Subject: Contrast injector on a rolling pedestal, for our rental fleet

We rent angiography equipment to hospitals, by the week or by the month. We need a single-syringe contrast injector on a rolling pedestal, 150 a year. Different staff use it every week. It is wiped with disinfectant between patients, wheeled over door sills and serviced by our own technicians.

It must deliver 150 mL at up to 8.27 MPa (1,200 psi) and 40 mL/s, started by hand switch, foot switch or the X-ray set. Air must be easy to see and expel. After a stop or a power failure, no more than 2 mL may follow. It runs from 230 V through a standard IEC C13 lead, takes at most 750 W, and needs a 6 mm equipotential pin.

The syringe is fixed: 40 mm bore, 43.8 mm outside, two ears 10 mm wide, male Luer lock to ISO 80369-7. Sprung hooks in its plunger grip a 22 mm button, 4 mm thick.

The syringe tip must reach 650 mm out from the middle of the stand. Stand and push handle must pass a 700 mm lane beside the table; the injector head may pass above the table. The limit on mass is 70 kg.

IEC 60601-1 applies. In any position it must stand on a 10 degree slope and bear a push of 15% of its weight at the top. With the brakes on, 150 N on the push handle must not tip it. People will also lean on the syringe end with 150 N.

We aim at 9,000 euros a unit, and will fund no more than 30,000 euros of tooling.

We expect a maker of hospital equipment with machining, sheet metal, welding and electronics assembly in house, and the usual suppliers of castings, mouldings, profiles, prints, gears and coatings.

The designer's answer:

**What the syringe asks for**

1. **Ram load.** A 40 mm bore has 1,257 mm². At 8.27 MPa that is 10.4 kN, at 40 mL/s it is 32 mm/s, and together 333 W. 150 mL takes 119 mm of stroke; I allow 130 mm between the limit switches, with metal stops 1 mm beyond each.

2. **Handling loads.** 150 N on the syringe end acts 0.4 m from the tilt axis, which makes 60 N m. The other hard case is tipping, because the head hangs outside the column.

**Getting 10.4 kN out of a wall socket**

3. **Ball screw, 25 x 5.** A trapezoidal screw of that size is about 40% efficient and would need 830 W at its shaft, above the 750 W limit. With the ball screw the motor gives about 390 W.

4. **460 W servo and two spur stages.** 20:50 and 20:64 teeth make 8:1. Then 1.27 N m x 8 x 2π / 5 mm x 0.86 = 11.0 kN, 6% above the need, at 3,070 rpm. Two angular contact bearings hold the screw and press on a ring load cell, which reads the pressure.

5. **Motor under the screw.** In line it would add its own 115 mm to the head and occupy the screw's rear end. That end carries an 86 mm hand knob, which moves the ram without power.

**Keeping the thrust out of the covers**

6. **A closed frame inside the head.** Thrust runs from syringe through nose, jacket, jacket ring, bayonet, collar and front plate into four tie rods and back to the bearing block. A load-bearing barrel would have to be heavy and would close off the drive. Each rod carries 2.6 kN. Tightened to 15 N m, its M8 end holds about 9.4 kN (15 / (0.2 x 8 mm)), so the joint stays shut.

7. **Quarter-turn bayonet.** A screwed ring takes several turns and can be left half done. Two lugs bear on about 330 mm², or 31 MPa, in 7075 and 6061 aluminium. A pin ends the turn, a ball detent holds it and a Hall switch reports it.

8. **Clear polycarbonate jacket, 60 over 44 mm.** The syringe passes on about 7.5 MPa (8.27 x 40/44), which gives 25 MPa of hoop tension at the jacket's bore. Both ends bear on cones, since threads would notch the plastic where it carries 10.4 kN. The nose is see-through too, so air in the syringe's cone shows.

**Stopping without trapping pressure**

9. **No holding brake.** A brake would lock the pressure into the patient's line. Instead a relay closes the motor windings through resistors whenever the bridge is off or power fails. The ram stops, then the pressure eases it back slowly.

10. **A second opinion on position.** A ten-turn potentiometer is geared 1:3 from the screw. The full 132 mm between the metal stops is 26.4 screw turns, or 8.8 of its ten. An independent monitor reads it and can drop the relay that feeds the drive. Each start switch has a changeover contact, so one broken or shorted lead can't start an injection.

**Reaching over the table**

11. **One arm, 345 mm between axes, set by hand.** A longer or two-part arm would reach further but tip the stand sooner. Arm swivel, head swivel and head tilt share one joint: a hollow 30 mm post, two flanged bushes, a wave spring and a locknut. At the tilt, 500 N x 2 faces x 18 mm x 0.4 = 7 N m holds the head, against an estimated 4.5 N m of unbalance. The head points from 85 degrees up, to expel air, to 45 down, to inject.

12. **Hardened 6 mm stop pins.** At 24.5 mm radius, 60 N m puts 2.5 kN on the tilt's pin. In the 28 x 3 mm stainless arm tube, 150 N at the tip and the head's weight make about 110 MPa.

**Staying upright in a 700 mm lane**

13. **Casters on a 616 mm square.** With wheels trailing inward the tipping edge is 275 mm from the middle. A push of 15% at the screen's top, 1,265 mm up, needs 190 mm of that, so the centre of mass may lie 85 mm off. Toward the head I estimate just that at worst. A 560 mm square would fall 28 mm short, which can tip the stand onto someone. More ballast instead would add half the mass again, past 70 kg. The stand is 684 mm wide, 8 mm a side in the lane, so the casters can't go further out. That leaves nothing in hand, so the head must also be locked straight for rolling: its 10 kg or so then hang 128 mm nearer, which brings the centre of mass in by 21 mm (10 x 128 / 60).

14. **Ballast and an arm lock.** Three 38 mm steel plates, about 4.6 kg each, sit low at the front. A sprung plunger keeps the arm out of the sector behind the column until its knob is pulled, and locks it for transport.

**Shapes that need little tooling**

15. **The tooling limit decides the outside.** Injection moulds for the three head covers, the plinth and the screen housing would use up the 30,000 euros, so the covers are printed in flame-retardant resin and painted, and the others are vacuum formed. The column is an aluminium extrusion with its screw ports in the profile. The base is sand cast: a welded one would leave seams and corners to wipe.

**Making**
- Sand casting, A356: 1.2 degrees of draft and 6 mm walls; deck and caster pads get 2 mm of stock and are machined.
- Laser and brake: aluminium chassis, panel and shell; stainless top plate and washers; steel screen bracket.
- Milling and turning: 7075 for block, front plate, tilt bracket, knuckle and jacket ring; 6061 for cap, beam and collar; 304 for ram and tilt post.
- Welding: the arm and the handle, both 304; the arm is polished afterwards.
- Gears: C45, hobbed, teeth hardened, bores ground. The sensor pair is brass and acetal.
- Bought: casters, servo, ball screw, bearings, load cell, 48 V and 24 V medical supplies, 14 inch touch panel computer on VESA 75, switches, sockets, springs and seals.

**Cables**
- All built-in cables run inside, apart from a short loop of the screen cable between beam and screen. The head cable goes up the column and through the three hollow posts to a loop and a clip before its plug. The screen cable runs through the beam.

**Assembly and service**
1. Dowel and bolt the column to the base; add ballast, plinth and casters.
2. Fit rear panel, chassis with supplies and boards, deck ballast, tray and shell.
3. Build cap and arm on the bench, set the friction, then bolt them on the column; add beam, handle and screen.
4. Build the drive in the bearing block, join it to knuckle and tilt bracket, and fit barrel cover, rear cap and collar.
5. Hang the head in the arm, thread and clip the cable, and close the lower box.

For service, six screws at the back and an earth lead free the cabinet shell. Three screws and the plug of the warmer socket free the head's lower box, with drive board and motor behind it.

**Check against the brief**
- 150 mL, 8.27 MPa, 40 mL/s: not shown yet. The drive's 11.0 kN at 32 mm/s rest on an estimated efficiency of 86% and leave 0.6 kN for the friction of seal and ram; both are to be tested. If they fall short, the gearing must change, as the motor may turn at 3,500 rpm. The jacket's life under pressure and disinfectant is to be tested.
- Start by hand switch, foot switch or X-ray set: met, with a keyed socket for each.
- Air: met; jacket and nose are see-through, and the head points 85 degrees up.
- At most 2 mL after a stop: to be tested; I estimate 1 mL from the ram alone. At full pressure jacket and syringe also swell by about 4 mL (2π x 20 x 0.27 x 119 mm). How much of that the ram takes up as it eases back must be worked out; if too little, the resistors or the jacket's wall must change.
- 230 V, inlet and 6 mm pin: met. 750 W: to be tested; the supplies of 600 and 75 W, fully loaded, draw that much if they are 90% efficient.
- Syringe: met, with 0.2 mm of play in the jacket, 10.4 mm slots for the ears and a 22 x 4 mm button on the ram.
- Reach 650 mm: met with the arm out to the side, 686 mm with the head 45 degrees down and about 750 mm level.
- Lane 700 mm: met rolling straight, with 684 mm over the wheels and 633 mm over the handle's ends. Missed when it changes direction: a caster that swings outward puts its pedal 411 mm from the middle, and without the pedal the wheel still swings to 391 mm (308 + 33 + 50). To the buyer: is a straight pass enough, and is there room beside the table to park on feet 940 mm apart?
- Mass 70 kg: estimated at 60 kg, by a tally with all ballast, but without the feet and the head's locks; it is to be weighed with them.
- 10 degree slope: to be tested; I estimate 16 degrees at worst.
- Door sills and disinfectant: to be tested, the 100 mm wheels on the buyer's highest sill, the wipes on paint, ABS and polycarbonate.
- Push of 15%: missed. At the screen's top it is only just held toward the head (190 + 85 = 275 mm), and backward with 28 mm in hand while the arm is in its free range. It is missed with the arm behind the column, and at worst with the head pointing up, when the syringe tip is the top at 1,449 mm. So the head must be locked level, as well as straight, for rolling.
- 150 N on the handle: missed. I estimate that it is sure to hold against a backward push only with the arm locked and the head straight. Otherwise it bears 131 to 164 N backward, 107 N with the arm behind the column, and 114 N sideways toward the head. It is to be rolled with arm and head locked. Four fold-out feet, at least 390 mm from the middle both ways, must replace the caster brakes, and arm and head may leave their locks only while they are down. There the feet clear the swinging wheels, and the stand bears 176 N even with the arm behind the column (107 N + 589 N x 115 mm / 980 mm, at 60 kg). Parked, that cures the push too; it costs mass and price.
- 150 N on the syringe end: missed on the casters, to be tested on the feet. With the arm behind the column 150 N x 638 mm = 96 N m stands against 107 N x 980 mm = 105 N m, too close for an estimated mass, so it needs the feet, where it is 78 N m (150 N x 523 mm) against 172; on a 560 mm square it would tip, with 100 N m against 88. Pushed sideways at the level tip, 1,113 mm up, the stand tips on its casters (167 N m against 131 N x 980 mm = 128 N m), and with the head up it is 217 N m (150 N x 1,449 mm). So the feet must stand at least 470 mm from the middle, not just 390, which gives 220 N m even with the arm behind the column (105 N m + 589 N x 195 mm). To be tested above all are the knuckle's post, which has a cable window, the arm's stop pin, which takes 4.6 kN if the push is sideways (150 N x 753 / 24.5 mm), and the stand's balance with the arm behind the column, on the casters and on the feet.
- IEC 60601-1 as a whole: to be tested.
- 9,000 euros and 30,000 of tooling: not costed. Printed covers, formed housings, the extruded column and the shared joint serve them.

**Next**
1. Work out how the feet fold away within the stand's 684 mm and what locks the head level and straight. Then draw the feet, the head's locks and the link from these and the arm's lock to the feet, which the model below still lacks.
2. Weigh the stand, repeat every tipping sum, and do every test named above.
3. Get the buyer's answers on the lane and the room for the feet, and cost unit and tooling. Release waits for all three.

design.py (build123d, millimetres) builds the pieces and their assembly, and ends with product, the parts list, where each made piece names the folder of its shop programs. Its other words: bodies: what moves as one, the first standing still; joins: how the copies of a body hold; joints: a tree, each at 0 in the pose drawn; stops: copies that meet at the end of a range; couples: gears, screws, belts and cables; rolls: how it runs on the floor; cables: drawn only; order: each copy with the way it comes from, and how far; show: about six seconds of the product at work; along: threaded on before the wire is fixed; yearly: how many are made in a year; spec: the ratings, loads, sizes and flows of such a product; drives: what moves each axis; tools: tool points with their payload. Part 1 of 5:

FILE: design.py
"""Pedestal contrast injector for angiography: one 150 mL syringe, 8.27 MPa, 40 mL/s."""

import math
from functools import cache

from build123d import *


UP, DOWN = (0, 0, 1), (0, 0, -1)
RIGHT, LEFT = (1, 0, 0), (-1, 0, 0)
BACK, FRONT = (0, 1, 0), (0, -1, 0)
STANDING = (Align.CENTER, Align.CENTER, Align.MIN)
PITCH = {3: 0.5, 4: 0.7, 5: 0.8, 6: 1, 8: 1.25, 10: 1.5, 12: 1.75}
TAP_DRILL = {3: 2.5, 4: 3.3, 5: 4.2, 6: 5, 8: 6.8, 10: 8.5, 12: 10.2}
CLEAR = {3: 3.4, 4: 4.5, 5: 5.5, 6: 6.6, 8: 9}
CLINCH_HOLE = {3: 4.2, 4: 5.4}
SHEET, THICK_SHEET, PLATE = 1.9, 2.66, 3.04  # stock gauges
LEAD_IN, EDGE_BREAK = 0.5, 0.4
SLOT_FREE = 1  # of two pins, one has a round seat and the other a slot, this much longer than wide
DOWEL_D, DOWEL_L, DOWEL_TIGHT, DOWEL_EASY = 4, 12, 3.98, 4.02  # reamed to hold the dowel, or to slide on it
DOWEL_DEEP = DOWEL_L / 2 + 1


def mirrored(*points):
    """Each point and its twin on the other side of x = 0."""
    return [(side * x, *rest) for x, *rest in points for side in (1, -1)]


def corners(x, y, about=(0, 0)):
    return [(about[0] + a * x, about[1] + b * y) for b in (-1, 1) for a in (1, -1)]


def polar(r, angle):
    return (r * math.cos(math.radians(angle)), r * math.sin(math.radians(angle)))


def at_z(z, points):
    return [(x, y, z) for x, y in points]


def at_y(y, points):
    return [(x, y, z) for x, z in points]


def at_x(x, points):
    return [(x, y, z) for y, z in points]


# ---------------------------------------------------------------- sizes: base and casters
CASTERS = corners(308, 308)
WHEEL_D, WHEEL_W, TREAD, CASTER_W, TRAIL = 100, 18, 8, 68, 33
FORK_D, FORK_W, FORK_FOOT, PEDAL_W, PEDAL_REACH, PEDAL_Z = 38, 30, 46, 46, 103, 112
CASTER_STEM, STEM_L = 12, 20
BASE_Z, DECK_Z = 118, 207
BASE_H = DECK_Z - BASE_Z
HUB_H, REAR_LEG_H, TIP_H, CROWN_R, TIP_R = 87, 76, 58, 165, 465
BASE_WALL, BASE_DRAFT, BASE_EDGE, LEG_END_R = 6, 1.2, 4, 22
FRONT_LEG_END, FRONT_LEG_OUTER, FRONT_LEG_INNER, CROTCH_R = (192, 178), [(264, -62), (192, 80), (50, 174)], (145, 0), 25
REAR_LEG_END, REAR_LEG_NEAR, REAR_LEG_FAR = (-16, 158), (125, 80), (40, 152)
DECK_HALF, DECK_FRONT, DECK_T, DECK_CORNER, SEAT_T, SEAT_RIM = 103, -165, 10, 70, 14, 9
BASE_RIB_X, HUB_POCKET, BASE_STOCK = 74, (17, 96), 2
BALLAST_BOLTS, BALLAST_BOSS_D, BALLAST_BOSS_H = corners(50, 18, (0, -128)), 26, 6
BALLAST_T, BALLAST_W, BALLAST_INSET, BALLAST_BACK, BALLAST_CORNER = 38.1, 204, 7, -88, 12  # against the weight of the head; the shell's flanges pass them
BALLAST_Z = DECK_Z - DECK_T - BALLAST_BOSS_H - 2 * BALLAST_T
BALLAST_LEVELS = [BALLAST_Z, BALLAST_Z + BALLAST_T, DECK_Z]  # two plates hang in the plinth, one lies on the deck; each lot has a diagonal pair of the bolts
PLINTH_SCREWS, PLINTH_SPACER = mirrored((90, -100), (25, -162)), 15
PLINTH_WALL, PLINTH_DRAFT, PLINTH_EDGE, PLINTH_BACK = 2.2, 1.2, 6, 7
PLINTH_PROUD = 0.5  # its rim keeps a hand off the cut edge of the shell
PLINTH_Z = BALLAST_Z - PLINTH_SPACER - PLINTH_WALL
PLINTH_H, PLINTH_NOTCH = 109, 11  # the notch passes the deck

# ---------------------------------------------------------------- sizes: column and cabinet
COLUMN_Y, COLUMN_TOP = 160, 968
COLUMN_HALF_W, COLUMN_HALF_D, COLUMN_FRONT_R, COLUMN_SIDE_R, COLUMN_CORNER_R, COLUMN_WALL = 64, 55, 150, 88, 10, 2.5
COLUMN_L = COLUMN_TOP - DECK_Z
SEAM_AT, SEAM_D = (49.6, -46.2), 3
PORTS, PORT_BOSS_D, PORT_THREAD = corners(39, 34), 15, 24
RIB_W, RIB_T = 14, 8
COLUMN_DOWELS = [(0, side * (COLUMN_HALF_D - RIB_T / 2)) for side in (1, -1)]  # pressed into both ends; base and cap take the first in a slot
PANEL_Y = COLUMN_Y - COLUMN_HALF_D - SHEET
CABINET_HALF, CABINET_FRONT, CABINET_BOW_R, CABINET_CORNER_R, CABINET_FLAT = 125, -185, 150, 50, 3
SHELL_Z, SHELL_TOP, SHELL_FLANGE, BEND_R = 207.5, 661.5, 20, 2  # it hangs on its screws, 2.5 over the legs as cast and 1.5 under the tray
SHELL_SCREWS, SHELL_SCREW_HOLE = mirrored(*[(112, z) for z in (250, 435, 620)]), 5
PANEL_SCREWS = [(0, z) for z in (240, 405, 650)]
HARNESS_HOLE, HARNESS_HOLE_D = (0, 372), 25
MAINS_X, SIGNAL_X = -84, 84
ROCKER, FUSES = (MAINS_X, 400), [(MAINS_X, 368), (MAINS_X, 342)]
INLET, EARTH_STUD, EARTH_PIN = (MAINS_X, 296), (MAINS_X, 254), (MAINS_X, 230)
BOND_STUD, SHELL_STUD, BASE_EARTH = (SIGNAL_X, 238), (112, 275), (56, 70)
EARTH_STUD_L, LOCK_WASHER_T = 16, 0.6
SOCKETS, CARD_SLOT = [(SIGNAL_X, z) for z in (400, 372, 344)], (SIGNAL_X, 296)
SOCKET_CODES = [(3, 40), (5, 60), (4, 80)]  # hand switch, foot switch, X-ray set: poles, and the angle between the two keys
ROCKER_HOLE, INLET_HOLE, INLET_PITCH, SOCKET_D = (19.2, 12.9), (20, 28), 40, 12  # IEC 60320 C14 cut-out
FLANGE_SCREWS = [(x, z + side * INLET_PITCH / 2) for x, z in (INLET, CARD_SLOT) for side in (1, -1)]
VENTS, VENT = [(x, 480 + 12 * k) for x in (MAINS_X, SIGNAL_X) for k in range(10)], (34, 4)
TRAY_Z, TRAY_T, TRAY_DISH, TRAY_RIM, TRAY_OVERHANG, TRAY_BACK, TRAY_EDGE = 663, 14, 6, 8, 4, 122, 3
TRAY_CORNER, TRAY_FILLET, TRAY_NOTCH_R = 13, 2.3, 160
TRAY_SCREWS = corners(70, 45, (0, -50))
CHASSIS_W, CHASSIS_SPACER, CHASSIS_FOOT, CHASSIS_TOP = 204, 70, -54, -110
CHASSIS_BACK = PANEL_Y - CHASSIS_SPACER
CHASSIS_Y = CHASSIS_BACK - SHEET
CHASSIS_SCREWS, CHASSIS_SPACERS = corners(88, 16, (0, -24)), corners(88, 95, (0, 540))
CHASSIS_WINDOW, CHASSIS_WINDOW_AT = (150, 36), (0, 372)
SUPPLY, SUPPLY_AT = (105, 63, 218), (0, 530)
AUX_SUPPLY, AUX_SUPPLY_AT = (97, 30, 99), (-8, 280)
SUPPLY_SCREWS = corners(35, 76, (0, 545))
AUX_SCREWS = [(AUX_SUPPLY_AT[0] - 22, AUX_SUPPLY_AT[1] + side * 28) for side in (1, -1)]
BOARD, SAFETY_BOARD, BOARD_T, BOARD_RIM, STANDOFF_L = (92, 76), (92, 110), 1.6, 5, 8
BOARD_HOLES, SAFETY_HOLES = [corners(wide / 2 - BOARD_RIM, high / 2 - BOARD_RIM) for wide, high in (BOARD, SAFETY_BOARD)]
BOARDS = {"Safety board": (52, 472), "Controller board": (-52, 455), "Interface board": (52, 290)}
PLUGS = {"Safety board": {"head": (-19, -44), "48 V": (6, -44), "24 V": (24, -44), "stop": (-28, 45), "link": (-39, 20), "watch": (36, 0)},
         "Controller board": {"screen": (26, -27), "link": (38, 2), "interface": (-2, -27)},
         "Interface board": {"link": (-24, 27), "foot switch": (-7.5, 27), "hand switch": (7.5, 27), "X-ray": (24, 27), "card": (38, -10), "watch": (28, -27)},
         "Drive board": {"head": (17, 50), "motor": (-1, 35.3), "encoder": (-17, 36), "warmer": (-28, 41), "pot": (-24, -9), "load cell": (-24, -20),
                         "switches": (-24, -32.5), "display": (-24, -45)},
         "Display board": {"link": (0, -41), "lamp": (-8, -41), "keypad": (0, 32)}}
BOARD_Y = CHASSIS_BACK - STANDOFF_L

# ---------------------------------------------------------------- sizes: the three friction joints
POST_D, POST_FIT, POST_BORE, POST_PITCH, POST_FLAT = 30, 0.05, 20, 1.5, 13.5
BUSH_OD, BUSH_L, ARM_BUSH_L, BUSH_FLANGE_D, BUSH_FLANGE_T = 34, 9, 16, 42, 2
LINING_T, WASHER_D, WASHER_T, LOCKNUT_D, LOCKNUT_T = 1.5, 44, SHEET, 45, 9
SPRING_BORE, SPRING_D, SPRING_H, SPRING_FREE = 31, 42, 4, 9  # 500 N holds the tilt with 7 N m; 250 N gives the head swivel 4 N m of drag, and the arm, on its PTFE, 5.5
JOINT_GAP = BUSH_FLANGE_T + LINING_T
POST_END, POST_THREAD, POST_FLAT_L = 23.5, 13, 20.5
SPIGOT_D, SPIGOT_L, CIRCLIP_GROOVE, CIRCLIP_T = 28, 4, (26.6, 1.6), 1.5  # DIN 471: the circlip stops the nut within a turn of its setting
HOUSING_D, STOP_R, STOP_GROOVE_DEPTH, SETTING_HOLE = 58, 24.5, 5, 4.5
STOP_D, STOP_HOLE, STOP_GROOVE_W, STOP_SEAT, STOP_OUT, ARM_DOWEL_L = 6, 5.97, 6.4, 12, 8, 30
SETTING_AT = JOINT_GAP + WASHER_T + SPRING_H + LOCKNUT_T / 2  # from the housing; through this hole a key holds the nut while the joint is turned, and then locks it
YAW, TILT, LEAN = 11, 27, 30
ARM_RANGE, SWIVEL_RANGE, TILT_RANGE, LEAN_RANGE = (-21, 179), (-5, 95), (-112, 18), (-15, 15)  # the arm stops short of screen and handle; the head points from 85 degrees up to 45 down

# ---------------------------------------------------------------- sizes: column cap, beam and handle
CAP_H, CAP_PROUD = 76, 2
CAP_POCKET, CAP_POCKET_D, CAP_BAY, CAP_POCKET_R, CAP_COUNTERBORE = 30, 60, (116, 44), 7, 6
CAP_BAY_DEPTH, CAP_HOUSING_R = 48, 23  # the pocket goes deeper outside the bushes' housing
HUB_SINK, HUB_RECESS_D, CAP_CABLE_Y, CAP_CABLE_W = 11, 61, -37, 16
LOCK_T, LOCK_TRACK_R, LOCK_PIN_D, LOCK_PLAY, LOCK_STROKE, LOCK_THREAD = 6.35, 26, 6, 0.15, (-4, 5), 12  # the stroke runs from the notch to clear of the land
LOCK_BARS = (18, 150)  # between these angles of the arm the head hangs behind the casters, so the lock keeps it out; pulled, it lets the arm change sides
LOCK_WELD = 3  # chamfer on the hub's flange for the lock disc's welds
HUB_SEAT = CAP_H - HUB_SINK - LOCK_T
CAP_HOUSING = HUB_SEAT - CAP_POCKET
STOP_BUTTON_Z, STOP_BUTTON_D, STOP_BUTTON_X, STOP_BUTTON_SEAT = 23, 16, 64, 24
STOP_BUTTON_HOLE, STOP_KEY_W, STOP_KEY_R, STOP_KEY_L = 16.2, 1.7, 9.8, 3  # keyed hole of IEC 60947-5-1
SPANNER_ROOM = (14, 62, 54)  # for the stop switch's nut
TOP_PLATE_SCREWS = mirrored((50, 0))
HANDLE_PLATE_Z, HANDLE_PLATE_T = 977, 6.35
BEAM_Z = HANDLE_PLATE_Z + HANDLE_PLATE_T
BEAM_W, BEAM_H, BEAM_NOSE, BEAM_ROOT, BEAM_EDGE = 100, 58, -345, -47.5, 4
BEAM_POCKET, BEAM_WALL, BEAM_POCKET_R = (-285, -74), 5, 10
BEAM_SCREWS, BEAM_ACCESS_D = mirrored((24, 993), (24, 1028)), 13  # screws, bit socket and extension pass through the nose
BEAM_CABLE_Z, BEAM_CABLE_D, BEAM_OUTLET_Y = 993, 12, -262
HANDLE_SCREWS = mirrored((38, -63), (38, -300))
HANDLE_D, HANDLE_WALL, HANDLE_BOW_R, HANDLE_ARC, HANDLE_END, HANDLE_Y = 28, 1.5, 1400, 22, 44, -313
HANDLE_Z = HANDLE_PLATE_Z + HANDLE_PLATE_T / 2
HANDLE_CAP_T, HANDLE_PLUG = 4, 14

# ---------------------------------------------------------------- sizes: screen (x right, y up its face, z out of it)
SCREEN_CENTRE = (0, -194, 1150)
SCREEN_W, SCREEN_H, SCREEN_T, SCREEN_CORNER, SCREEN_WINDOW = 364, 268, 45, 16, (296, 204)
BEZEL_T, BEZEL_EDGE, BACK_EDGE, SCREEN_WALL, SCREEN_DRAFT, SCREEN_SEAM = 20, 5, 7, 2.4, 3, 0.4
WINDOW_R, WINDOW_BEVEL = 3.5, 1.5
LENS_FROM, LENS_INNER, LENS_T, LENS_GLUE, LENS_DEPTH = (122, 106), (165, 118), 1.2, 0.2, 8  # the lamp's lens wraps the top right corner
SCREEN_LAMP_AT, SCREEN_LAMP_D = (171, 123), 5
DISPLAY, GASKET_T, GASKET_SQUEEZED, GASKET_W = (318, 224), 2, 1.4, 9
SCREEN_BOSSES, SCREEN_BOSS_D = corners(167, 90), 12
VESA = corners(37.5, 37.5)  # VESA 75
SCREEN_VENTS, SCREEN_VENT_D = [(12 * k, side * 100) for k in range(-10, 11) for side in (1, -1)], 5
SCREEN_CABLE_AT, SCREEN_CABLE_D = (0, -22), 16
HINGE_Y, HINGE_Z, HINGE_STOP_R, HINGE_EAR_R, BRACKET_H = -325, 1016, 17, 26, 100
HINGE_WASHER_D, HINGE_STOP_SEAT = 26, 15.5
BRACKET_HALF = BEAM_W / 2 + LINING_T
SCREEN = Pos(SCREEN_CENTRE) * Rot(90 - LEAN, 0, 0)
HINGE = (SCREEN.inverse() * Pos(0, COLUMN_Y + HINGE_Y, HINGE_Z)).position

# ---------------------------------------------------------------- sizes: arm and knuckle
ARM_Z, ARM_D, ARM_WALL, HUB_D, HUB_TOP, HUB_FLANGE_D, HUB_FLANGE_T = 1091, 28, 3, 40, 1116, 60, 16
BLEND_D, BLEND_LIP_D, BLEND_R, BLEND_FROM, BLEND_CORNER, BLEND_END = 38, 30, 12, 8, 26, 32  # where the tube flares into the hub, from the hub's axis
ARM_L, HUB_SOCKET, EYE_SOCKET, EYE_H, EYE_CABLE_D = 345, 12, 23, 36, 16
HUB_Z = COLUMN_TOP + HUB_SEAT + JOINT_GAP + LOCK_T
KNUCKLE_D, KNUCKLE_HALF, KNUCKLE_H, KNUCKLE_DROP = 60, 21.5, 57, 26.5
KNUCKLE_Z = ARM_Z - EYE_H / 2 - JOINT_GAP
WINDOW_H, WINDOW_AT, TILT_HEAD_D, TILT_HEAD_T, TILT_CABLE_D, KNUCKLE_COUNTERBORE = 18, 3, 38, 4, 22, 8.5
SWIVEL_CAP_D, SWIVEL_CAP_H, SWIVEL_CAP_WALL, SWIVEL_CAP_BEAD = 47.5, 24, 1.5, 44.4
SWIVEL_CAP_TOP_D, SWIVEL_CAP_SHOULDER, SWIVEL_CAP_FINGERS, SWIVEL_CAP_SLIT, SWIVEL_CAP_SLIT_L = 34, 18.3, 12, 3.2, 15.6
TILT_HOUSING, BOSS_X, PACK_BORE = 24, 79.5, 47
HEAD_OFFSET = BOSS_X + JOINT_GAP + KNUCKLE_HALF
PIVOT = (-70, 204)  # y and z of the tilt axis in the head

# ---------------------------------------------------------------- sizes: head (z along the ram, y up, x toward the arm)
BARREL_D, COVER_WALL, CAP_L, CAP_EDGE, BARREL_END = 110, 3, 18, 12, 349.7
BOX_HALF, SEAM_Y, BOX_BOTTOM, BOX_L, BOX_FOOT_L, BOX_EDGE, COVER_GAP = 45, -40, -160, 267, 239, 6, 1.3
SKIRT_R, SEAM_FOAM, PAD_FOAM = 20, 2, 1.5
POD, POD_W, POD_Y, KEYPAD, KEYPAD_W, KEYPAD_T, LAMP, LAMP_W = (20, 251), 40, 54.5, (22, 247), 36, 1, (24, 52), 14
KEY_Z, KEY_PITCH, KEY_SIZE = 63, 18, (22, 13)
LAMP_HOLE, LAMP_CHANNEL = (33, 43), (4, 1.2)  # the membrane covers the channel of the lamp's leads from end to end, and the lamp covers their hole
DISPLAY_POCKET, DISPLAY_POCKET_W, DISPLAY_FLOOR, DISPLAY_BOARD, DISPLAY_BOARD_Y = (137, 241), 30, (42, 44.2), (26, 90), 46.5
DISPLAY_BOARD_Z, DISPLAY_HOLES, DISPLAY_CABLE_Z = 194, [(0, -28), (0, 40)], 142
LEAD_GROOVE_W, LEAD_GROOVE_DEPTH, LEAD_GROOVE_ARC = 4, 1.4, (100, 222)  # the display's leads are bonded into it
KNOB_D, KNOB_Z, KNOB_T, KNOB_HUB_D, KNOB_HUB_END, KNOB_NOTCHES, KNOB_NOTCH_D, KNOB_NOTCH_R = 86, -9, 8, 20, 17, 6, 14, 47
WARMER_Y = -92
COLLAR_Z, COLLAR_LAND, COLLAR_CONE, COLLAR_D, COLLAR_END = 350, 3, (104, 363), 100, 376
COLLAR_FLOOR, COLLAR_PILOT, COLLAR_PLAY, COLLAR_SCREWS, COLLAR_SINK = 360, (48, 3), 0.1, [polar(31, 90 * k) for k in range(4)], 13.6
O_RING, O_RING_GROOVE = (96, 2.5), (3.4, 1.6)
RING_FLANGE_D, RING_END = 84, 382
RING_D, RING_Z, RING_PLAY, RING_SCREW_Z, LUG_D, LUG_T, LUG_RELIEF_D, ENTRY_R = 76, 360.5, 0.3, 364, 82, 7, 3.4, 1.6  # the bayonet
SCREW_SLOT_W, SCREW_SLOT_PLAY = 3.3, 0.3  # open to the rear: under pressure the jacket slides 0.4 forward past the ring's screws
BAYONET_STOP, BAYONET_STOP_Z, DETENT_Z, DETENT_NOTCH, DRAIN_Z, DRAIN_D = 315, 365.5, 372, 2.2, 362, 3
MAGNETS, MAGNET, JACKET_SWITCH = [polar(37.5, angle) for angle in (200, 20)], (4, 2), (6.5, 30)
JACKET_D, JACKET_BORE, JACKET_Z, JACKET_SHOULDER, NOSE_D, NOSE_END, TIP_Z = 60, 44, 361, 538, 18, 561, 605
FLARE_D, FLARE_Z, SEAT_Z, SEAT_ANGLE, SEAT_R, NOSE_RIM_D, NOSE_NECK_D = 68, 367, 528.7, 30, 12, 40, 34
SYRINGE_BORE, SEAL_D, SYRINGE_D, SPOUT_D = 40, 40.6, 43.8, 10  # 150 mL in 119 mm
EAR_W, EAR_R, EAR_END = 10, 27, 364  # the syringe's ears key it to the jacket
# the drive
TRAVEL, OVERRUN, LEAD, SCREW_D, SCREW_END = 130, 1, 5, 25, 320  # the limit switches end the travel; metal stops lie the overrun beyond them
FRAME_D, FRAME_TOP, FRAME_SIDE = 102, 41, -46
BLOCK_Z, BLOCK_T, BLOCK_HALF, BLOCK_STEP, BLOCK_BOTTOM, MOTOR_PLATE_T, BLOCK_FILLET = 78, 44, 31, -82, -154, 12, 10
BLOCK_FRONT = BLOCK_Z + BLOCK_T
THRUST, LAY_BEARING, LOAD_CELL, BLOCK_BORE, LAY_SHOULDER = (20, 47, 14), (12, 28, 8), 8, 36, 4  # 7204 B and 6001
PRELOAD_SPRING, PRELOAD_FREE = (38.5, 46.5, 2), 4  # 600 N +- 100 over the stack's tolerances holds the bearings on the load cell; filling pulls with 250 N
PRELOAD_SOLID = 1.5  # with the ram on its rear stop the spring lies flat on the retainer, before knob or wheels touch anything
THRUST_END = BLOCK_FRONT - PRELOAD_SPRING[2]
THRUST_Z = THRUST_END - 2 * THRUST[2]
LOAD_CELL_Z, CELL_LEAD_R, CELL_LEAD_ANGLE, CELL_GROOVE_D = THRUST_Z - LOAD_CELL, 26, 160, 6.8
CELL_LEAD = polar(CELL_LEAD_R, CELL_LEAD_ANGLE)
BEARING_NUT_Z, SCREW_SPACER_D = BLOCK_Z - 0.5, 27  # the nut stands outside the block, where a hook spanner takes it
MODULE, BACKLASH, PINION_TEETH, LAY_TEETH, SCREW_TEETH, FACE = 1.5, 0.08, 20, 50, 64, 12
POT_MODULE, POT_TEETH, POT_FACE, POT_GEAR_Z, POT_GEAR_L, POT_HUB_D, POT_WHEEL_HUB_D, POT_SHAFT = 1, 60, 4, 34, 10, 17, 19, 6.35
LAY_Y = -MODULE * (PINION_TEETH + SCREW_TEETH) / 2
MOTOR_Y = LAY_Y - MODULE * (PINION_TEETH + LAY_TEETH) / 2
POT_Y = -POT_MODULE * (PINION_TEETH + POT_TEETH) / 2
SCREW_WHEEL_Z, SCREW_WHEEL_L, SCREW_WHEEL_BORE, LAY_WHEEL_Z, GEAR_HUB_D, PINION_L = 47.5, 18.5, 15, 61, 25, 26
LAY_WHEEL_L, LAY_COLLAR_D = BLOCK_Z + LAY_SHOULDER - LAY_WHEEL_Z, 17
LAYSHAFT_Z, LAYSHAFT_END, KEY_L = 47, 124.8, 14
SCREW_WHEEL_HOLES, LAY_WHEEL_HOLES = [polar(29, 30 + 60 * k) for k in range(6)], [polar(24, 30 + 60 * k) for k in range(6)]
SCREW_WHEEL_HOLE_D, LAY_WHEEL_HOLE_D = 20, 12
TAIL_D, TAIL_Z, TAIL_PIN_Z, TAIL_PIN = 10, 2, 14, (3, 18)
MOTOR_FLANGE, MOTOR_PILOT, MOTOR_SHAFT, MOTOR_SHAFT_L, MOTOR_L, MOTOR_FLANGE_T = 60, 50, 14, 30, 115, 8  # 60 mm servo flange
MOTOR_Z = BLOCK_Z + MOTOR_PLATE_T
MOTOR_SCREWS = corners(*polar(35, 45), (0, MOTOR_Y))
RODS, ROD_D, ROD_THREAD_L, ROD_FLAT, ROD_FLATS = corners(30, 30), 12, 14, (10, 20), 10  # rods and nuts are tightened to 15 N m: 190 MPa on the shoulders
ROD_PILOT, PILOT_FIT, ROD_NUT_Z, ROD_NUT_ROOM = 3, 0.02, 336, 20
LOCATING_ROD, CLOCKING_ROD, FREE_RODS, FREE_ROD_SEAT = RODS[0], RODS[3], RODS[1:3], 12.5  # in the front plate: a bored seat, a slot that points at it, and two seats with room
RETAINER_SCREWS, RAM_STOP_SCREWS, SHELF_SCREWS = mirrored((30, 0)), [(0, 30), (0, -30)], mirrored((21, -70))
FACE_SCREWS, FACE_THREAD_L = RETAINER_SCREWS + RAM_STOP_SCREWS + SHELF_SCREWS, 11
RAM_STOP, RAM_STOP_T, RAM_STOP_BORE, RAM_COLLAR_D = (76, 44), 7.94, 28, 44
BRACKET_SCREWS, BRACKET_DOWELS = corners(10, 9, (-64, 95)), [(-64, 95), (-52, 116)]
BRACKET_TAIL_Y, BRACKET_X, BRACKET_COUNTERBORE, BRACKET_PAD_X, BRACKET_THREAD = -46, 41.8, 6.2, 45, 13
BOX_SCREWS, BOX_SIDE_SCREW = mirrored((16, BLOCK_Z + MOTOR_PLATE_T / 2)), (-64, 155)
FRONT_PLATE_Z, FRONT_PLATE_T, FRONT_BOSS_D, COLLAR_THREAD_L = 328, 18, 88, 12.5
FRONT_PLATE_END = FRONT_PLATE_Z + FRONT_PLATE_T
RAM_D, RAM_FIT, RAM_BUSH, WIPER = 35, 0.04, (39, 20), (43, 5)
WIPER_LIP = 34
NUT_D, NUT_L, NUT_FLANGE_D, NUT_FLANGE_T, NUT_FLATS, NUT_PCD, NUT_PILOT = 40, 51, 62, 10, 48, 51, 3  # DIN 69051, 25 x 5
NUT_SCREWS, RUNNER_SCREWS = [polar(NUT_PCD / 2, 45 + 90 * k) for k in range(4)], mirrored((NUT_PCD / 2, 0))
RAM_Z, RAM_END, RAM_BORE, RAM_BORE_L, RAM_RECESS = 315, 501, 29, 170, NUT_PILOT + 0.5
END_PLATE_T, BUTTON_NECK, BUTTON, BUTTON_W, BUTTON_T, END_PLATE_STUD, END_PLATE_STUD_D = 4, 10, 22, 11, 4, 14, 10
PLUNGER_Z, RAM_PIN_Z, RAM_PIN_L = RAM_END + END_PLATE_T, RAM_END - 8, 30
RUNNER_T, RUNNER_D, RUNNER_HALF, RUNNER_EYE_D, RUNNER_PLAY, FLAG, FLAG_X = 12, 72, 33, 18, 0.3, 3, -41
SLEEVE_D, SLEEVE_HOLE = 8, 7.9  # steel sleeves keep the screws' preload off the acetal
RUNNER_Z = RAM_Z - NUT_FLANGE_T - RUNNER_T
LIMITS, LIMIT_PITCH = (RUNNER_Z - TRAVEL, RUNNER_Z + RUNNER_T), 19
RAIL, RAIL_W, RAIL_SCREWS = (104, 344), 28, [(0, 112), (0, FRONT_PLATE_Z + FRONT_PLATE_T / 2)]
BARREL_SCREW_Z = FRONT_PLATE_Z + FRONT_PLATE_T / 2
REAR_SPACER, REAR_SPACERS = 50, [*mirrored((27, -108)), (0, -147)]
REAR_PLATE_Z = BLOCK_Z - REAR_SPACER - PLATE
CAP_SCREWS, CAP_BOSS_D, CAP_LIP = [(0, 30), *mirrored((26, -12))], 10, 6
SHELF_Z, SHELF_Y, SHELF_X, SHELF_END, SHELF_FLANGE, SHELF_STANDOFF_L = BLOCK_FRONT + PLATE, -41, (-37, 30), 245.5, -79, 6  # the board hangs under it, out of the grease
SHELF_TAB, SHELF_TAB_END, SHELF_SHAFT_HOLE = (12, SHELF_X[1]), -109, 16
RAM_RANGE = (round(SHELF_Z + RAM_STOP_T + NUT_L - RAM_Z, 2), OVERRUN)
DRIVE_BOARD, DRIVE_BOARD_AT, DRIVE_HOLES = (66, 112), (-3, 187), [(-15, -51), (28, -51), (-28, 2), (-28, 51), (28, 39)]
DRIVE_BOARD_Y = SHELF_Y - SHELF_STANDOFF_L
CABLE_CLIP_D, LEAD_CLIP_D, CLIP_W, CLIP_WALL, CLIP_TAB, CLIP_REACH = 7, 4.4, 7, 1, 2, 9
HEAD_CLIP = (DRIVE_BOARD_AT[0] + PLUGS["Drive board"]["head"][0] + CLIP_REACH, -102)  # x and y of its screw; the cores have 32 to fan out to the plug
BLOCK_CLIP, RAIL_CLIPS = (-99, BLOCK_Z + MOTOR_PLATE_T / 2), [(-10, 205), (-10, 270), (-4, 140)]  # y and z of their screws


# ---------------------------------------------------------------- features that many pieces share
def pointing(points, way):
    return [Location(Plane(p, z_dir=way)) for p in points]


def drill(points, way, d, depth):
    with Locations(*pointing(points, way)):
        Cylinder(d / 2, depth, align=STANDING, mode=Mode.SUBTRACT)


def tap(points, way, d, depth):
    """A blind thread, with its core hole three pitches deeper."""
    drill(points, way, d, depth)
    drill(points, way, TAP_DRILL[d], depth + 3 * PITCH[d])


def bore(points, way, d, depth):
    """A seat with its lead-in."""
    drill(points, way, d, depth)
    with Locations(*pointing(points, way)):
        Cone(d / 2 + LEAD_IN, d / 2, LEAD_IN, align=STANDING, mode=Mode.SUBTRACT)


def slot_outline(point, partner, way, width):
    """A slot that points at the seat of the other pin."""
    with BuildSketch(Plane(point, x_dir=Vector(partner) - Vector(point), z_dir=way)) as outline:
        SlotCenterToCenter(SLOT_FREE, width)
    return outline.sketch


def slot_seat(point, partner, way, width, depth):
    """A slot with its lead-in: it clocks the piece, whatever the distance of the two pins."""
    extrude(slot_outline(point, partner, way, width), amount=depth, mode=Mode.SUBTRACT)
    extrude(slot_outline(point, partner, way, width + 2 * LEAD_IN), amount=LEAD_IN, taper=45, mode=Mode.SUBTRACT)


def boss(points, way, d, length):
    with Locations(*pointing(points, way)):
        Cylinder(d / 2, length, align=STANDING)


def disc(d, z0, z1, mode=Mode.ADD):
    with Locations((0, 0, z0)):
        Cylinder(d / 2, z1 - z0, align=STANDING, mode=mode)


def slab(x, y, z, mode=Mode.ADD):
    with Locations((min(x), min(y), min(z))):
        Box(abs(x[1] - x[0]), abs(y[1] - y[0]), abs(z[1] - z[0]), align=Align.MIN, mode=mode)


def near(sketch, *points):
    return [sketch.vertices().sort_by_distance((*p, 0))[0] for p in points]


def half_section(*points):
    """Half the section of a turned piece from (diameter, z) corners; a third size chamfers the corner, or rounds it if negative."""
    with BuildSketch(Plane.XZ) as section:
        with BuildLine():
            Polyline(*[(d / 2, z) for d, z, *_ in points], close=True)
        make_face()
        for d, z, size in (p for p in points if len(p) == 3):
            (chamfer if size > 0 else fillet)(near(section, (d / 2, z)), abs(size))
    return section.sketch


def ring_section(inner, outer, z0, z1):
    return half_section((inner, z0), (outer, z0), (outer, z1), (inner, z1))


def turned(section):
    with BuildPart() as piece:
        revolve(section, Axis.Z)
    return piece.part


def arc_slot(r, start, end, plane=Plane.XY):
    """The groove in which a stop dowel runs from one angle to the other."""
    play = math.degrees((STOP_GROOVE_W - STOP_D) / 2 / r)
    with BuildSketch(plane) as slot:
        with BuildLine(mode=Mode.PRIVATE) as path:
            CenterArc((0, 0), r, start + play, end - start - 2 * play)
        SlotArc(path.edges()[0], STOP_GROOVE_W)
    return slot.sketch


def bent(path, width, t, plane):
    """Sheet of thickness t to the left of a path along its outside, whose square corners become bends."""
    with BuildPart() as sheet:
        with BuildSketch(plane):
            with BuildLine():
                FilletPolyline(*path, radius=max(BEND_R, t) + t)
                offset(amount=t, side=Side.LEFT)
            make_face()
        extrude(amount=width, dir=plane.z_dir)
    return sheet.part


def dish(outline, depth, draft, edge):
    """A drafted body on z = 0 with its far edge rounded."""
    with BuildPart() as body:
        extrude(outline, amount=depth, taper=draft, dir=UP)
        fillet(body.faces().sort_by(Axis.Z)[-1].edges(), edge)
    return body.part


# ---------------------------------------------------------------- outlines of the stand
def column_outline(grow=0):
    """Four bulging sides with round corners."""
    with BuildSketch() as outline:
        Rectangle(4 * COLUMN_HALF_W, 4 * COLUMN_HALF_D)
        for side in (1, -1):
            with Locations((0, side * (COLUMN_HALF_D - COLUMN_FRONT_R))):
                Circle(COLUMN_FRONT_R + grow, mode=Mode.INTERSECT)
            with Locations(Pos(side * (COLUMN_HALF_W - COLUMN_SIDE_R), 0) * Rot(0, 0, 90)):
                Circle(COLUMN_SIDE_R + grow, mode=Mode.INTERSECT)
        fillet(outline.vertices(), COLUMN_CORNER_R + grow)
    return outline.sketch


BOW_ANGLE = math.degrees(math.asin((CABINET_HALF - CABINET_CORNER_R) / (CABINET_BOW_R - CABINET_CORNER_R + CABINET_FLAT * 0.9)))
BOW_CENTRE = Vector(0, CABINET_FRONT + CABINET_BOW_R)
CORNER_CENTRE = BOW_CENTRE + Vector(polar(CABINET_BOW_R - CABINET_CORNER_R, BOW_ANGLE - 90)) + Vector(polar(CABINET_FLAT, BOW_ANGLE))
SHELL_HALF = CORNER_CENTRE.X + CABINET_CORNER_R


def cabinet_outline(back, grow=0, corner=0):
    """A bow, a short flat and a round corner lead to each straight side."""
    bow, round_ = CABINET_BOW_R + grow, CABINET_CORNER_R + grow
    with BuildSketch() as outline:
        with BuildLine():
            front = CenterArc(BOW_CENTRE, bow, -90 - BOW_ANGLE, 2 * BOW_ANGLE)
            turn = CenterArc(CORNER_CENTRE, round_, BOW_ANGLE - 90, 90 - BOW_ANGLE)
            flat = Line(front @ 1, turn @ 0)
            side = Line(turn @ 1, (SHELL_HALF + grow, back))
            mirror([flat, turn, side], Plane.YZ)
            Line(*mirrored((SHELL_HALF + grow, back)))
        make_face()
        if corner:
            fillet(outline.vertices().group_by(Axis.Y)[-1], corner)
    return outline.sketch


def horseshoe_outline():
    """The two front legs and the waist that joins them behind the plinth."""
    with BuildSketch() as outline:
        with BuildLine() as half:
            outer = end = CenterArc(CASTERS[0], LEG_END_R, *FRONT_LEG_END)
            for point in FRONT_LEG_OUTER:
                outer = TangentArc(outer @ 1, point, tangent=outer % 1)
            inner = TangentArc(end @ 0, FRONT_LEG_INNER, tangent=-(end % 0))
            crotch = JernArc(inner @ 1, inner % 1, CROTCH_R, (inner % 1).get_angle(Vector(LEFT)))
            mirror(half.edges(), Plane.YZ)
            Line(*mirrored(tuple(crotch @ 1)))
            Line(*mirrored(tuple(outer @ 1)))
        make_face()
    return outline.sketch


def rear_leg_outline():
    with BuildSketch() as outline:
        with BuildLine():
            end = CenterArc(CASTERS[2], LEG_END_R, *REAR_LEG_END)
            TangentArc(end @ 0, REAR_LEG_NEAR, tangent=-(end % 0))
            TangentArc(end @ 1, REAR_LEG_FAR, tangent=end % 1)
            Polyline(REAR_LEG_FAR, (REAR_LEG_FAR[0], REAR_LEG_NEAR[1]), REAR_LEG_NEAR)
        make_face()
    return outline.sketch


def deck_outline():
    with BuildSketch() as outline:
        with Locations((0, DECK_FRONT)):
            Rectangle(2 * DECK_HALF, COLUMN_Y - COLUMN_HALF_D + 5 - DECK_FRONT, align=(Align.CENTER, Align.MIN))
        fillet(outline.vertices().group_by(Axis.Y)[0], DECK_CORNER)
        fillet(outline.vertices().group_by(Axis.Y)[-1], BASE_WALL)
    return outline.sketch


def crown(height, drop=0):
    """The arched top of the legs: level under the cabinet, falling to the casters."""
    with BuildPart() as dome:
        with BuildSketch(Plane.XZ):
            with BuildLine():
                arch = TangentArc((CROWN_R, height - drop), (TIP_R, TIP_H - drop), tangent=(1, 0))
                Polyline(arch @ 1, (TIP_R, -10), (0, -10), (0, height - drop), arch @ 0)
            make_face()
        revolve(axis=Axis.Z)
    return dome.part


def arched(outline, height, drop=0, draft=BASE_DRAFT):
    """A drafted leg under the crown, with its top edge rounded."""
    with BuildPart() as leg:
        extrude(outline, amount=BASE_H, taper=draft, dir=UP)
        add(crown(height, drop), mode=Mode.INTERSECT)
        top = leg.faces().filter_by(lambda f: f.normal_at().Z > 0.8)
        fillet([e for f in top for e in f.edges() if sum(e in g.edges() for g in top) == 1], BASE_EDGE)
    return leg.part


def leg_pocket(outline, *solid):
    """The hollow under a right-hand leg, between the hub's rib and the caster's boss."""
    with BuildSketch() as pocket:
        add(outline)
        offset(amount=-BASE_WALL)
        with Locations((BASE_RIB_X, 0)):
            Rectangle(4 * TIP_R, 2 * (CASTERS[2][1] - LEG_END_R), align=(Align.MIN, Align.CENTER), mode=Mode.INTERSECT)
        for wall in solid:
            add(wall, mode=Mode.SUBTRACT)
    return pocket.faces().sort_by(SortBy.AREA)[-1]


def base_body(stock=0):
    """Legs, column seat and deck, before they are hollowed; stock lies on the deck and the caster pads."""
    leg = arched(rear_leg_outline(), REAR_LEG_H)
    with BuildPart() as body:
        add([arched(horseshoe_outline(), HUB_H), leg, leg.mirror(Plane.YZ)])
        extrude(Pos(0, COLUMN_Y) * column_outline(SEAT_RIM), amount=BASE_H + stock, taper=BASE_DRAFT, dir=UP)
        extrude(Pos(0, 0, BASE_H - DECK_T) * deck_outline(), amount=DECK_T + stock, taper=BASE_DRAFT, dir=UP)
        if stock:
            with Locations(*pointing(at_z(0, CASTERS), DOWN)):
                Cone(LEG_END_R - 3, LEG_END_R - 4, stock, align=STANDING)
    return body.part


def base_casting(stock=0):
    horseshoe = horseshoe_outline()
    hollows = [arched(leg_pocket(horseshoe), HUB_H, BASE_WALL, 2), arched(leg_pocket(rear_leg_outline(), horseshoe), REAR_LEG_H, BASE_WALL, 2)]
    with BuildPart() as base:
        add(base_body(stock))
        with Locations(*pointing(at_z(BASE_H - DECK_T, BALLAST_BOLTS), DOWN)):
            Cone(BALLAST_BOSS_D / 2, BALLAST_BOSS_D / 2 - (BALLAST_BOSS_H + stock) / 8, BALLAST_BOSS_H + stock, align=STANDING)
        add(hollows + [hollow.mirror(Plane.YZ) for hollow in hollows], mode=Mode.SUBTRACT)
        add(dish(Pos(0, COLUMN_Y) * column_outline(SEAT_RIM - BASE_WALL), BASE_H - SEAT_T, 2, 2), mode=Mode.SUBTRACT)
        with BuildSketch(mode=Mode.PRIVATE) as middle, Locations((0, sum(HUB_POCKET) / 2)):
            RectangleRounded(2 * (BASE_RIB_X - BASE_WALL), HUB_POCKET[1] - HUB_POCKET[0], 10)
        add(dish(middle.sketch, BASE_H - DECK_T, 2, BASE_EDGE), mode=Mode.SUBTRACT)
    return base.part


BASE_PORTS = [(x, COLUMN_Y + y) for x, y in PORTS]
BASE_DOWELS = [(x, COLUMN_Y + y) for x, y in COLUMN_DOWELS]
SPOT_FACE_D, SPOT_FACE = 16, 2


# ---------------------------------------------------------------- pieces of the stand
def make_base():
    with BuildPart() as base:
        add(base_casting())
        chamfer(base.faces().sort_by(Axis.Z)[-1].outer_wire().edges(), EDGE_BREAK)
        tap(at_z(0, CASTERS), UP, CASTER_STEM, STEM_L + 4)
        drill(at_z(BASE_H, BASE_PORTS), DOWN, CLEAR[8], SEAT_T)
        drill(at_z(BASE_H - SEAT_T + SPOT_FACE, BASE_PORTS), DOWN, SPOT_FACE_D, SPOT_FACE)
        slot_seat(*at_z(BASE_H, BASE_DOWELS), DOWN, DOWEL_EASY, DOWEL_DEEP)
        bore(at_z(BASE_H, BASE_DOWELS[1:]), DOWN, DOWEL_EASY, DOWEL_DEEP)
        drill(at_z(BASE_H, BALLAST_BOLTS), DOWN, 8, DECK_T + BALLAST_BOSS_H)
        drill(at_z(BASE_H, CHASSIS_SCREWS + [BASE_EARTH]), DOWN, 5, DECK_T)
    return base.part


def ballast_outline():
    with BuildSketch() as outline:
        with Locations(BOW_CENTRE):
            Circle(CABINET_BOW_R - BALLAST_INSET)
        with Locations((0, BALLAST_BACK)):
            Rectangle(BALLAST_W, CABINET_BOW_R, align=(Align.CENTER, Align.MAX), mode=Mode.INTERSECT)
        fillet(outline.vertices(), BALLAST_CORNER)
    return outline.sketch


def make_ballast_plate():
    with BuildPart() as plate:
        extrude(ballast_outline(), amount=BALLAST_T, dir=UP)
        drill(at_z(0, BALLAST_BOLTS), UP, CLEAR[8], BALLAST_T)
        tap(at_z(0, PLINTH_SCREWS), UP, 4, 10)
    return plate.part


def plinth_form(wall=0):
    """The tub as it is formed, floor up."""
    return dish(cabinet_outline(PLINTH_BACK - wall, PLINTH_PROUD - wall, 12 - wall), PLINTH_H - wall, PLINTH_DRAFT, PLINTH_EDGE - wall)


def make_plinth():
    with BuildPart() as plinth:
        add(plinth_form())
        add(plinth_form(PLINTH_WALL), mode=Mode.SUBTRACT)
        drill(at_z(PLINTH_H, PLINTH_SCREWS), DOWN, CLEAR[4], 2 * PLINTH_WALL)
        slab((-DECK_HALF - 2, DECK_HALF + 2), (0, PLINTH_BACK), (0, PLINTH_NOTCH), Mode.SUBTRACT)
    return plinth.part


def column_profile():
    with BuildSketch() as cavity:
        add(column_outline(-COLUMN_WALL))
        with Locations(*PORTS):
            Circle(PORT_BOSS_D / 2, mode=Mode.SUBTRACT)
        for x, y in PORTS:
            with Locations((x * 1.2, y * 1.2)):
                Circle(PORT_BOSS_D / 2 + 2, mode=Mode.SUBTRACT)
        with Locations((0, COLUMN_HALF_D), (0, -COLUMN_HALF_D)):
            RectangleRounded(RIB_W, 2 * RIB_T, 2, mode=Mode.SUBTRACT)
        fillet(near(cavity, *corners(PORTS[0][0] - 4, COLUMN_HALF_D), *corners(COLUMN_HALF_W, -PORTS[0][1] - 4)), 2)
    with BuildSketch() as profile:
        add(column_outline())
        add(cavity.sketch, mode=Mode.SUBTRACT)
        with Locations(*PORTS):
            Circle(TAP_DRILL[8] / 2, mode=Mode.SUBTRACT)
        with Locations(*mirrored(SEAM_AT)):
            Circle(SEAM_D / 2, mode=Mode.SUBTRACT)
    return profile.sketch


def column_front(points):
    return [(x, -COLUMN_HALF_D, z - DECK_Z) for x, z in points]


def make_column():
    with BuildPart() as column:
        extrude(column_profile(), amount=COLUMN_L, dir=UP)
        for z, way in ((0, UP), (COLUMN_L, DOWN)):
            drill(at_z(z, PORTS), way, 8, PORT_THREAD)
            drill(at_z(z, COLUMN_DOWELS), way, DOWEL_TIGHT, DOWEL_DEEP)
        drill(column_front(PANEL_SCREWS), BACK, 5, RIB_T + 1)
        drill(column_front([HARNESS_HOLE]), BACK, HARNESS_HOLE_D, RIB_T + 4)
    return column.part


def rear_panel_outline():
    """Seen from the front; y is the height above the floor."""
    with BuildSketch() as panel:
        with Locations((0, DECK_Z)):
            RectangleRounded(2 * SHELL_HALF, SHELL_TOP - DECK_Z, 2, align=(Align.CENTER, Align.MIN))
        for points, d in ((SHELL_SCREWS, SHELL_SCREW_HOLE), (CHASSIS_SPACERS, CLEAR[4]), ([EARTH_STUD, BOND_STUD], 4), (PANEL_SCREWS, CLEAR[5]), ([EARTH_PIN], CLEAR[6]),
                          (FUSES + SOCKETS, SOCKET_D + 0.3), (FLANGE_SCREWS, CLINCH_HOLE[3]), ([HARNESS_HOLE], HARNESS_HOLE_D)):
            with Locations(*points):
                Circle(d / 2, mode=Mode.SUBTRACT)
        with Locations(ROCKER):
            Rectangle(*ROCKER_HOLE, mode=Mode.SUBTRACT)
        with Locations(INLET, CARD_SLOT):
            RectangleRounded(*INLET_HOLE, 2, mode=Mode.SUBTRACT)
        with Locations(*VENTS):
            SlotOverall(*VENT, mode=Mode.SUBTRACT)
    return panel.sketch


def make_rear_panel():
    with BuildPart() as panel:
        extrude(rear_panel_outline(), amount=SHEET, dir=UP)
        outside, inside = panel.faces().sort_by(Axis.Z)[0], panel.faces().sort_by(Axis.Z)[-1]
        vents = [outside.inner_wires().sort_by_distance(at)[0] for at in at_z(0, VENTS)]
        chamfer([edge for rim in (outside.outer_wire(), inside.outer_wire(), *vents) for edge in rim.edges()], EDGE_BREAK)
    return panel.part


BOARD_STANDOFFS = [(x + a, z + b) for (x, z), holes in zip(BOARDS.values(), (SAFETY_HOLES, BOARD_HOLES, BOARD_HOLES)) for a, b in holes]

def make_chassis():
    with BuildPart() as chassis:
        add(bent([(CHASSIS_FOOT, DECK_Z), (CHASSIS_BACK, DECK_Z), (CHASSIS_BACK, TRAY_Z), (CHASSIS_TOP, TRAY_Z)], CHASSIS_W, SHEET, Plane.YZ.offset(-CHASSIS_W / 2)))
        drill(at_z(DECK_Z, CHASSIS_SCREWS), UP, CLEAR[5], SHEET)
        drill(at_z(TRAY_Z, TRAY_SCREWS), DOWN, CLEAR[4], SHEET)
        drill(at_y(CHASSIS_Y, SUPPLY_SCREWS + AUX_SCREWS), BACK, CLEAR[4], SHEET)
        drill(at_y(CHASSIS_Y, CHASSIS_SPACERS), BACK, CLINCH_HOLE[4], SHEET)
        drill(at_y(CHASSIS_Y, BOARD_STANDOFFS), BACK, CLINCH_HOLE[3], SHEET)
        with BuildSketch(Plane.XZ.offset(-CHASSIS_BACK)), Locations(CHASSIS_WINDOW_AT):
            RectangleRounded(*CHASSIS_WINDOW, 10)
        extrude(amount=SHEET, mode=Mode.SUBTRACT)
    return chassis.part


def make_cabinet_shell():
    with BuildPart() as shell:
        with BuildSketch():
            add(cabinet_outline(PANEL_Y, 0, BEND_R + SHEET))
            add(cabinet_outline(PANEL_Y - SHEET, -SHEET, BEND_R), mode=Mode.SUBTRACT)
            with Locations((0, PANEL_Y)):
                Rectangle(2 * (SHELL_HALF - SHELL_FLANGE), 4 * SHEET, mode=Mode.SUBTRACT)
        extrude(amount=SHELL_TOP - SHELL_Z, dir=UP)
        drill([(x, PANEL_Y, z - SHELL_Z) for x, z in SHELL_SCREWS], FRONT, CLINCH_HOLE[4], SHEET)
        drill([(SHELL_STUD[0], PANEL_Y, SHELL_STUD[1] - SHELL_Z)], FRONT, 4, SHEET)
    return shell.part


def tray_outline():
    with BuildSketch() as outline:
        add(cabinet_outline(TRAY_BACK, TRAY_OVERHANG, TRAY_CORNER))
        with Locations((0, PANEL_Y + 1 + TRAY_NOTCH_R)):
            Circle(TRAY_NOTCH_R, mode=Mode.SUBTRACT)
        fillet(near(outline, *mirrored((COLUMN_HALF_W, TRAY_BACK))), 2 * TRAY_CORNER)
    return outline.sketch


def tray_dish():
    with BuildSketch() as outline:
        add(tray_outline())
        offset(amount=-TRAY_RIM)
    return outline.sketch


def make_tray():
    floor = TRAY_T - TRAY_DISH
    with BuildPart() as tray:
        extrude(tray_outline(), amount=TRAY_T, dir=UP)
        extrude(Pos(0, 0, floor) * tray_dish(), amount=TRAY_DISH, dir=UP, mode=Mode.SUBTRACT)
        fillet(tray.edges().group_by(Axis.Z)[-1] + tray.edges().group_by(Axis.Z)[0], TRAY_EDGE)
        fillet(tray.edges().filter_by_position(Axis.Z, floor - 0.1, floor + 0.1), TRAY_FILLET)
        drill(at_z(0, TRAY_SCREWS), UP, 5, 6.5)
    return tray.part


def cap_pocket():
    with BuildSketch() as pocket:
        Circle(CAP_POCKET_D / 2)
        RectangleRounded(*CAP_BAY, CAP_POCKET_R)
        SlotCenterPoint((0, CAP_CABLE_Y / 2), (0, CAP_CABLE_Y), CAP_CABLE_W)
    return pocket.sketch


def cap_bays():
    """For the stop switch and the screen's cable."""
    with BuildSketch() as bays:
        with Locations(*mirrored(((CAP_BAY[0] / 2 + CAP_HOUSING_R) / 2, 0))):
            RectangleRounded(CAP_BAY[0] / 2 - CAP_HOUSING_R, CAP_BAY[1], CAP_POCKET_R)
        with Locations((0, CAP_CABLE_Y - CAP_CABLE_W / 2)):
            SlotOverall(CAP_CABLE_W / 2 - CAP_CABLE_Y - CAP_HOUSING_R, CAP_CABLE_W, rotation=90, align=(Align.MIN, Align.CENTER))
    return bays.sketch


def spanner_room():
    with BuildSketch() as room, Locations(((CAP_BAY[0] - SPANNER_ROOM[0]) / 2, 0)):
        SlotOverall(SPANNER_ROOM[1], SPANNER_ROOM[0], rotation=90)
    return room.sketch


def stop_keyway():
    with BuildSketch(Plane.YZ.offset(STOP_BUTTON_X)) as keyway, Locations((0, STOP_BUTTON_Z)):
        SlotOverall(STOP_KEY_R, STOP_KEY_W, rotation=90, align=(Align.MIN, Align.CENTER))
    return keyway.sketch


ARM_STOP = 180  # where the hub's dowel stands, from the arm
ARM_GROOVE = [YAW + ARM_STOP + a for a in ARM_RANGE]
CAP_FRONT = -COLUMN_HALF_D - CAP_PROUD
CAP_SETTING = (0, -CAP_FRONT, CAP_POCKET - SETTING_AT)
CAP_LOCK, CAP_LOCK_DEPTH = (0, -CAP_FRONT, HUB_SEAT + JOINT_GAP + LOCK_T / 2), 28
CAP_BEAM_SCREWS = [(x, CAP_FRONT, z - COLUMN_TOP) for x, z in BEAM_SCREWS]


def make_column_cap():
    with BuildPart() as cap:
        extrude(column_outline(CAP_PROUD), amount=CAP_H, dir=UP)
        chamfer(cap.edges().filter_by(Plane.XY), EDGE_BREAK)
        extrude(cap_pocket(), amount=CAP_POCKET, dir=UP, mode=Mode.SUBTRACT)
        extrude(cap_bays(), amount=CAP_BAY_DEPTH, dir=UP, mode=Mode.SUBTRACT)
        extrude(spanner_room(), amount=SPANNER_ROOM[2], dir=UP, mode=Mode.SUBTRACT)
        drill([(0, 0, CAP_H)], DOWN, HUB_RECESS_D, CAP_H - HUB_SEAT)
        bore([(0, 0, HUB_SEAT)], DOWN, BUSH_OD, CAP_HOUSING)
        drill([CAP_SETTING], FRONT, SETTING_HOLE, 30)
        drill([CAP_LOCK], FRONT, LOCK_THREAD, CAP_LOCK_DEPTH)
        extrude(arc_slot(STOP_R, *ARM_GROOVE, Plane.XY.offset(HUB_SEAT)), amount=STOP_GROOVE_DEPTH, dir=DOWN, mode=Mode.SUBTRACT)
        drill(at_z(CAP_H, PORTS), DOWN, CLEAR[8], CAP_H)
        drill(at_z(CAP_H, PORTS), DOWN, SPOT_FACE_D - 1, CAP_COUNTERBORE)
        slot_seat(*at_z(0, COLUMN_DOWELS), UP, DOWEL_EASY, DOWEL_DEEP)
        bore(at_z(0, COLUMN_DOWELS[1:]), UP, DOWEL_EASY, DOWEL_DEEP)
        tap(at_z(CAP_H, TOP_PLATE_SCREWS), DOWN, 3, 8)
        tap(CAP_BEAM_SCREWS, BACK, 6, 16)
        drill([(0, CAP_FRONT, BEAM_CABLE_Z - COLUMN_TOP)], BACK, BEAM_CABLE_D, 18)
        drill([(STOP_BUTTON_X, 0, STOP_BUTTON_Z)], LEFT, STOP_BUTTON_HOLE, 10)
        extrude(stop_keyway(), amount=STOP_KEY_L, dir=LEFT, mode=Mode.SUBTRACT)
        drill([(STOP_BUTTON_X, 0, STOP_BUTTON_Z)], RIGHT, STOP_BUTTON_SEAT, 5)
    return cap.part


def top_plate_outline():
    with BuildSketch() as plate:
        add(column_outline(CAP_PROUD - 1))
        Circle(HUB_RECESS_D / 2, mode=Mode.SUBTRACT)
        with Locations(*PORTS):
            Circle(SPOT_FACE_D / 2 - 1, mode=Mode.SUBTRACT)
    return plate.sketch


def make_top_plate():
    with BuildPart() as plate:
        extrude(top_plate_outline(), amount=PLATE, dir=UP)
        with Locations(*at_z(PLATE, TOP_PLATE_SCREWS)):
            CounterSinkHole(CLEAR[3] / 2, 3.4, counter_sink_angle=90)
    return plate.part


def beam_outline(nose):
    with BuildSketch() as outline:
        with Locations((0, nose)):
            Rectangle(BEAM_W, -nose - 30, align=(Align.CENTER, Align.MIN))
        add(column_outline(CAP_PROUD), mode=Mode.SUBTRACT)
        with Locations((0, BEAM_ROOT)):
            Rectangle(2 * BEAM_W, 40, align=(Align.CENTER, Align.MIN), mode=Mode.SUBTRACT)
    return outline.sketch


def beam_pocket():
    with BuildSketch() as pocket, Locations((0, sum(BEAM_POCKET) / 2)):
        RectangleRounded(BEAM_W - 2 * BEAM_WALL, BEAM_POCKET[1] - BEAM_POCKET[0], BEAM_POCKET_R)
    return pocket.sketch


BEAM_HOLES = [(x, CAP_FRONT + 5, z - BEAM_Z) for x, z in BEAM_SCREWS]
BEAM_ACCESS, BEAM_NOSE_L = [(x, BEAM_NOSE, z) for x, _, z in BEAM_HOLES], BEAM_POCKET[0] - BEAM_NOSE
HINGE_DOWEL = (HINGE_Y + HINGE_STOP_R, HINGE_Z - BEAM_Z)


def make_beam():
    with BuildPart() as beam:
        extrude(beam_outline(BEAM_NOSE), amount=BEAM_H, dir=UP)
        fillet(beam.edges().filter_by(Axis.Y).group_by(Axis.Z)[-1], BEAM_EDGE)
        extrude(beam_pocket(), amount=BEAM_H - BEAM_WALL, dir=UP, mode=Mode.SUBTRACT)
        drill([(0, BEAM_OUTLET_Y, BEAM_H)], DOWN, SCREEN_CABLE_D, BEAM_WALL)
        tap(at_z(0, HANDLE_SCREWS), UP, 8, 16)
        drill(BEAM_HOLES, FRONT, CLEAR[6], 24)
        drill(BEAM_ACCESS, BACK, BEAM_ACCESS_D, BEAM_NOSE_L + 1)
        drill([(0, CAP_FRONT + 5, BEAM_CABLE_Z - BEAM_Z)], FRONT, BEAM_CABLE_D, 24)
        drill([(BEAM_W / 2, HINGE_Y, HINGE_Z - BEAM_Z)], LEFT, 8.2, BEAM_W)
        drill(at_x(BEAM_W / 2, [HINGE_DOWEL]), LEFT, STOP_HOLE, HINGE_STOP_SEAT)
    return beam.part


def handle_plate_outline():
    with BuildSketch() as plate:
        add(beam_outline(HANDLE_Y - COLUMN_Y))
        with Locations((0, HANDLE_Y - COLUMN_Y + HANDLE_BOW_R)):
            Circle(HANDLE_BOW_R - HANDLE_D / 2, mode=Mode.INTERSECT)
        with Locations(*HANDLE_SCREWS):
            Circle(CLEAR[8] / 2, mode=Mode.SUBTRACT)
    return plate.sketch


def make_handle_plate():
    with BuildPart() as plate:
        extrude(handle_plate_outline(), amount=HANDLE_PLATE_T, dir=UP)
        chamfer(plate.edges().filter_by(Axis.Y), EDGE_BREAK)
    return plate.part


HANDLE_TIP = Vector(0, HANDLE_BOW_R) + Vector(polar(HANDLE_BOW_R, HANDLE_ARC / 2 - 90)) + Vector(polar(HANDLE_END, HANDLE_ARC / 2))
HANDLE_ENDS = [Plane((side * HANDLE_TIP.X, HANDLE_TIP.Y, 0), z_dir=polar(1, 90 - side * (90 - HANDLE_ARC / 2))) for side in (1, -1)]
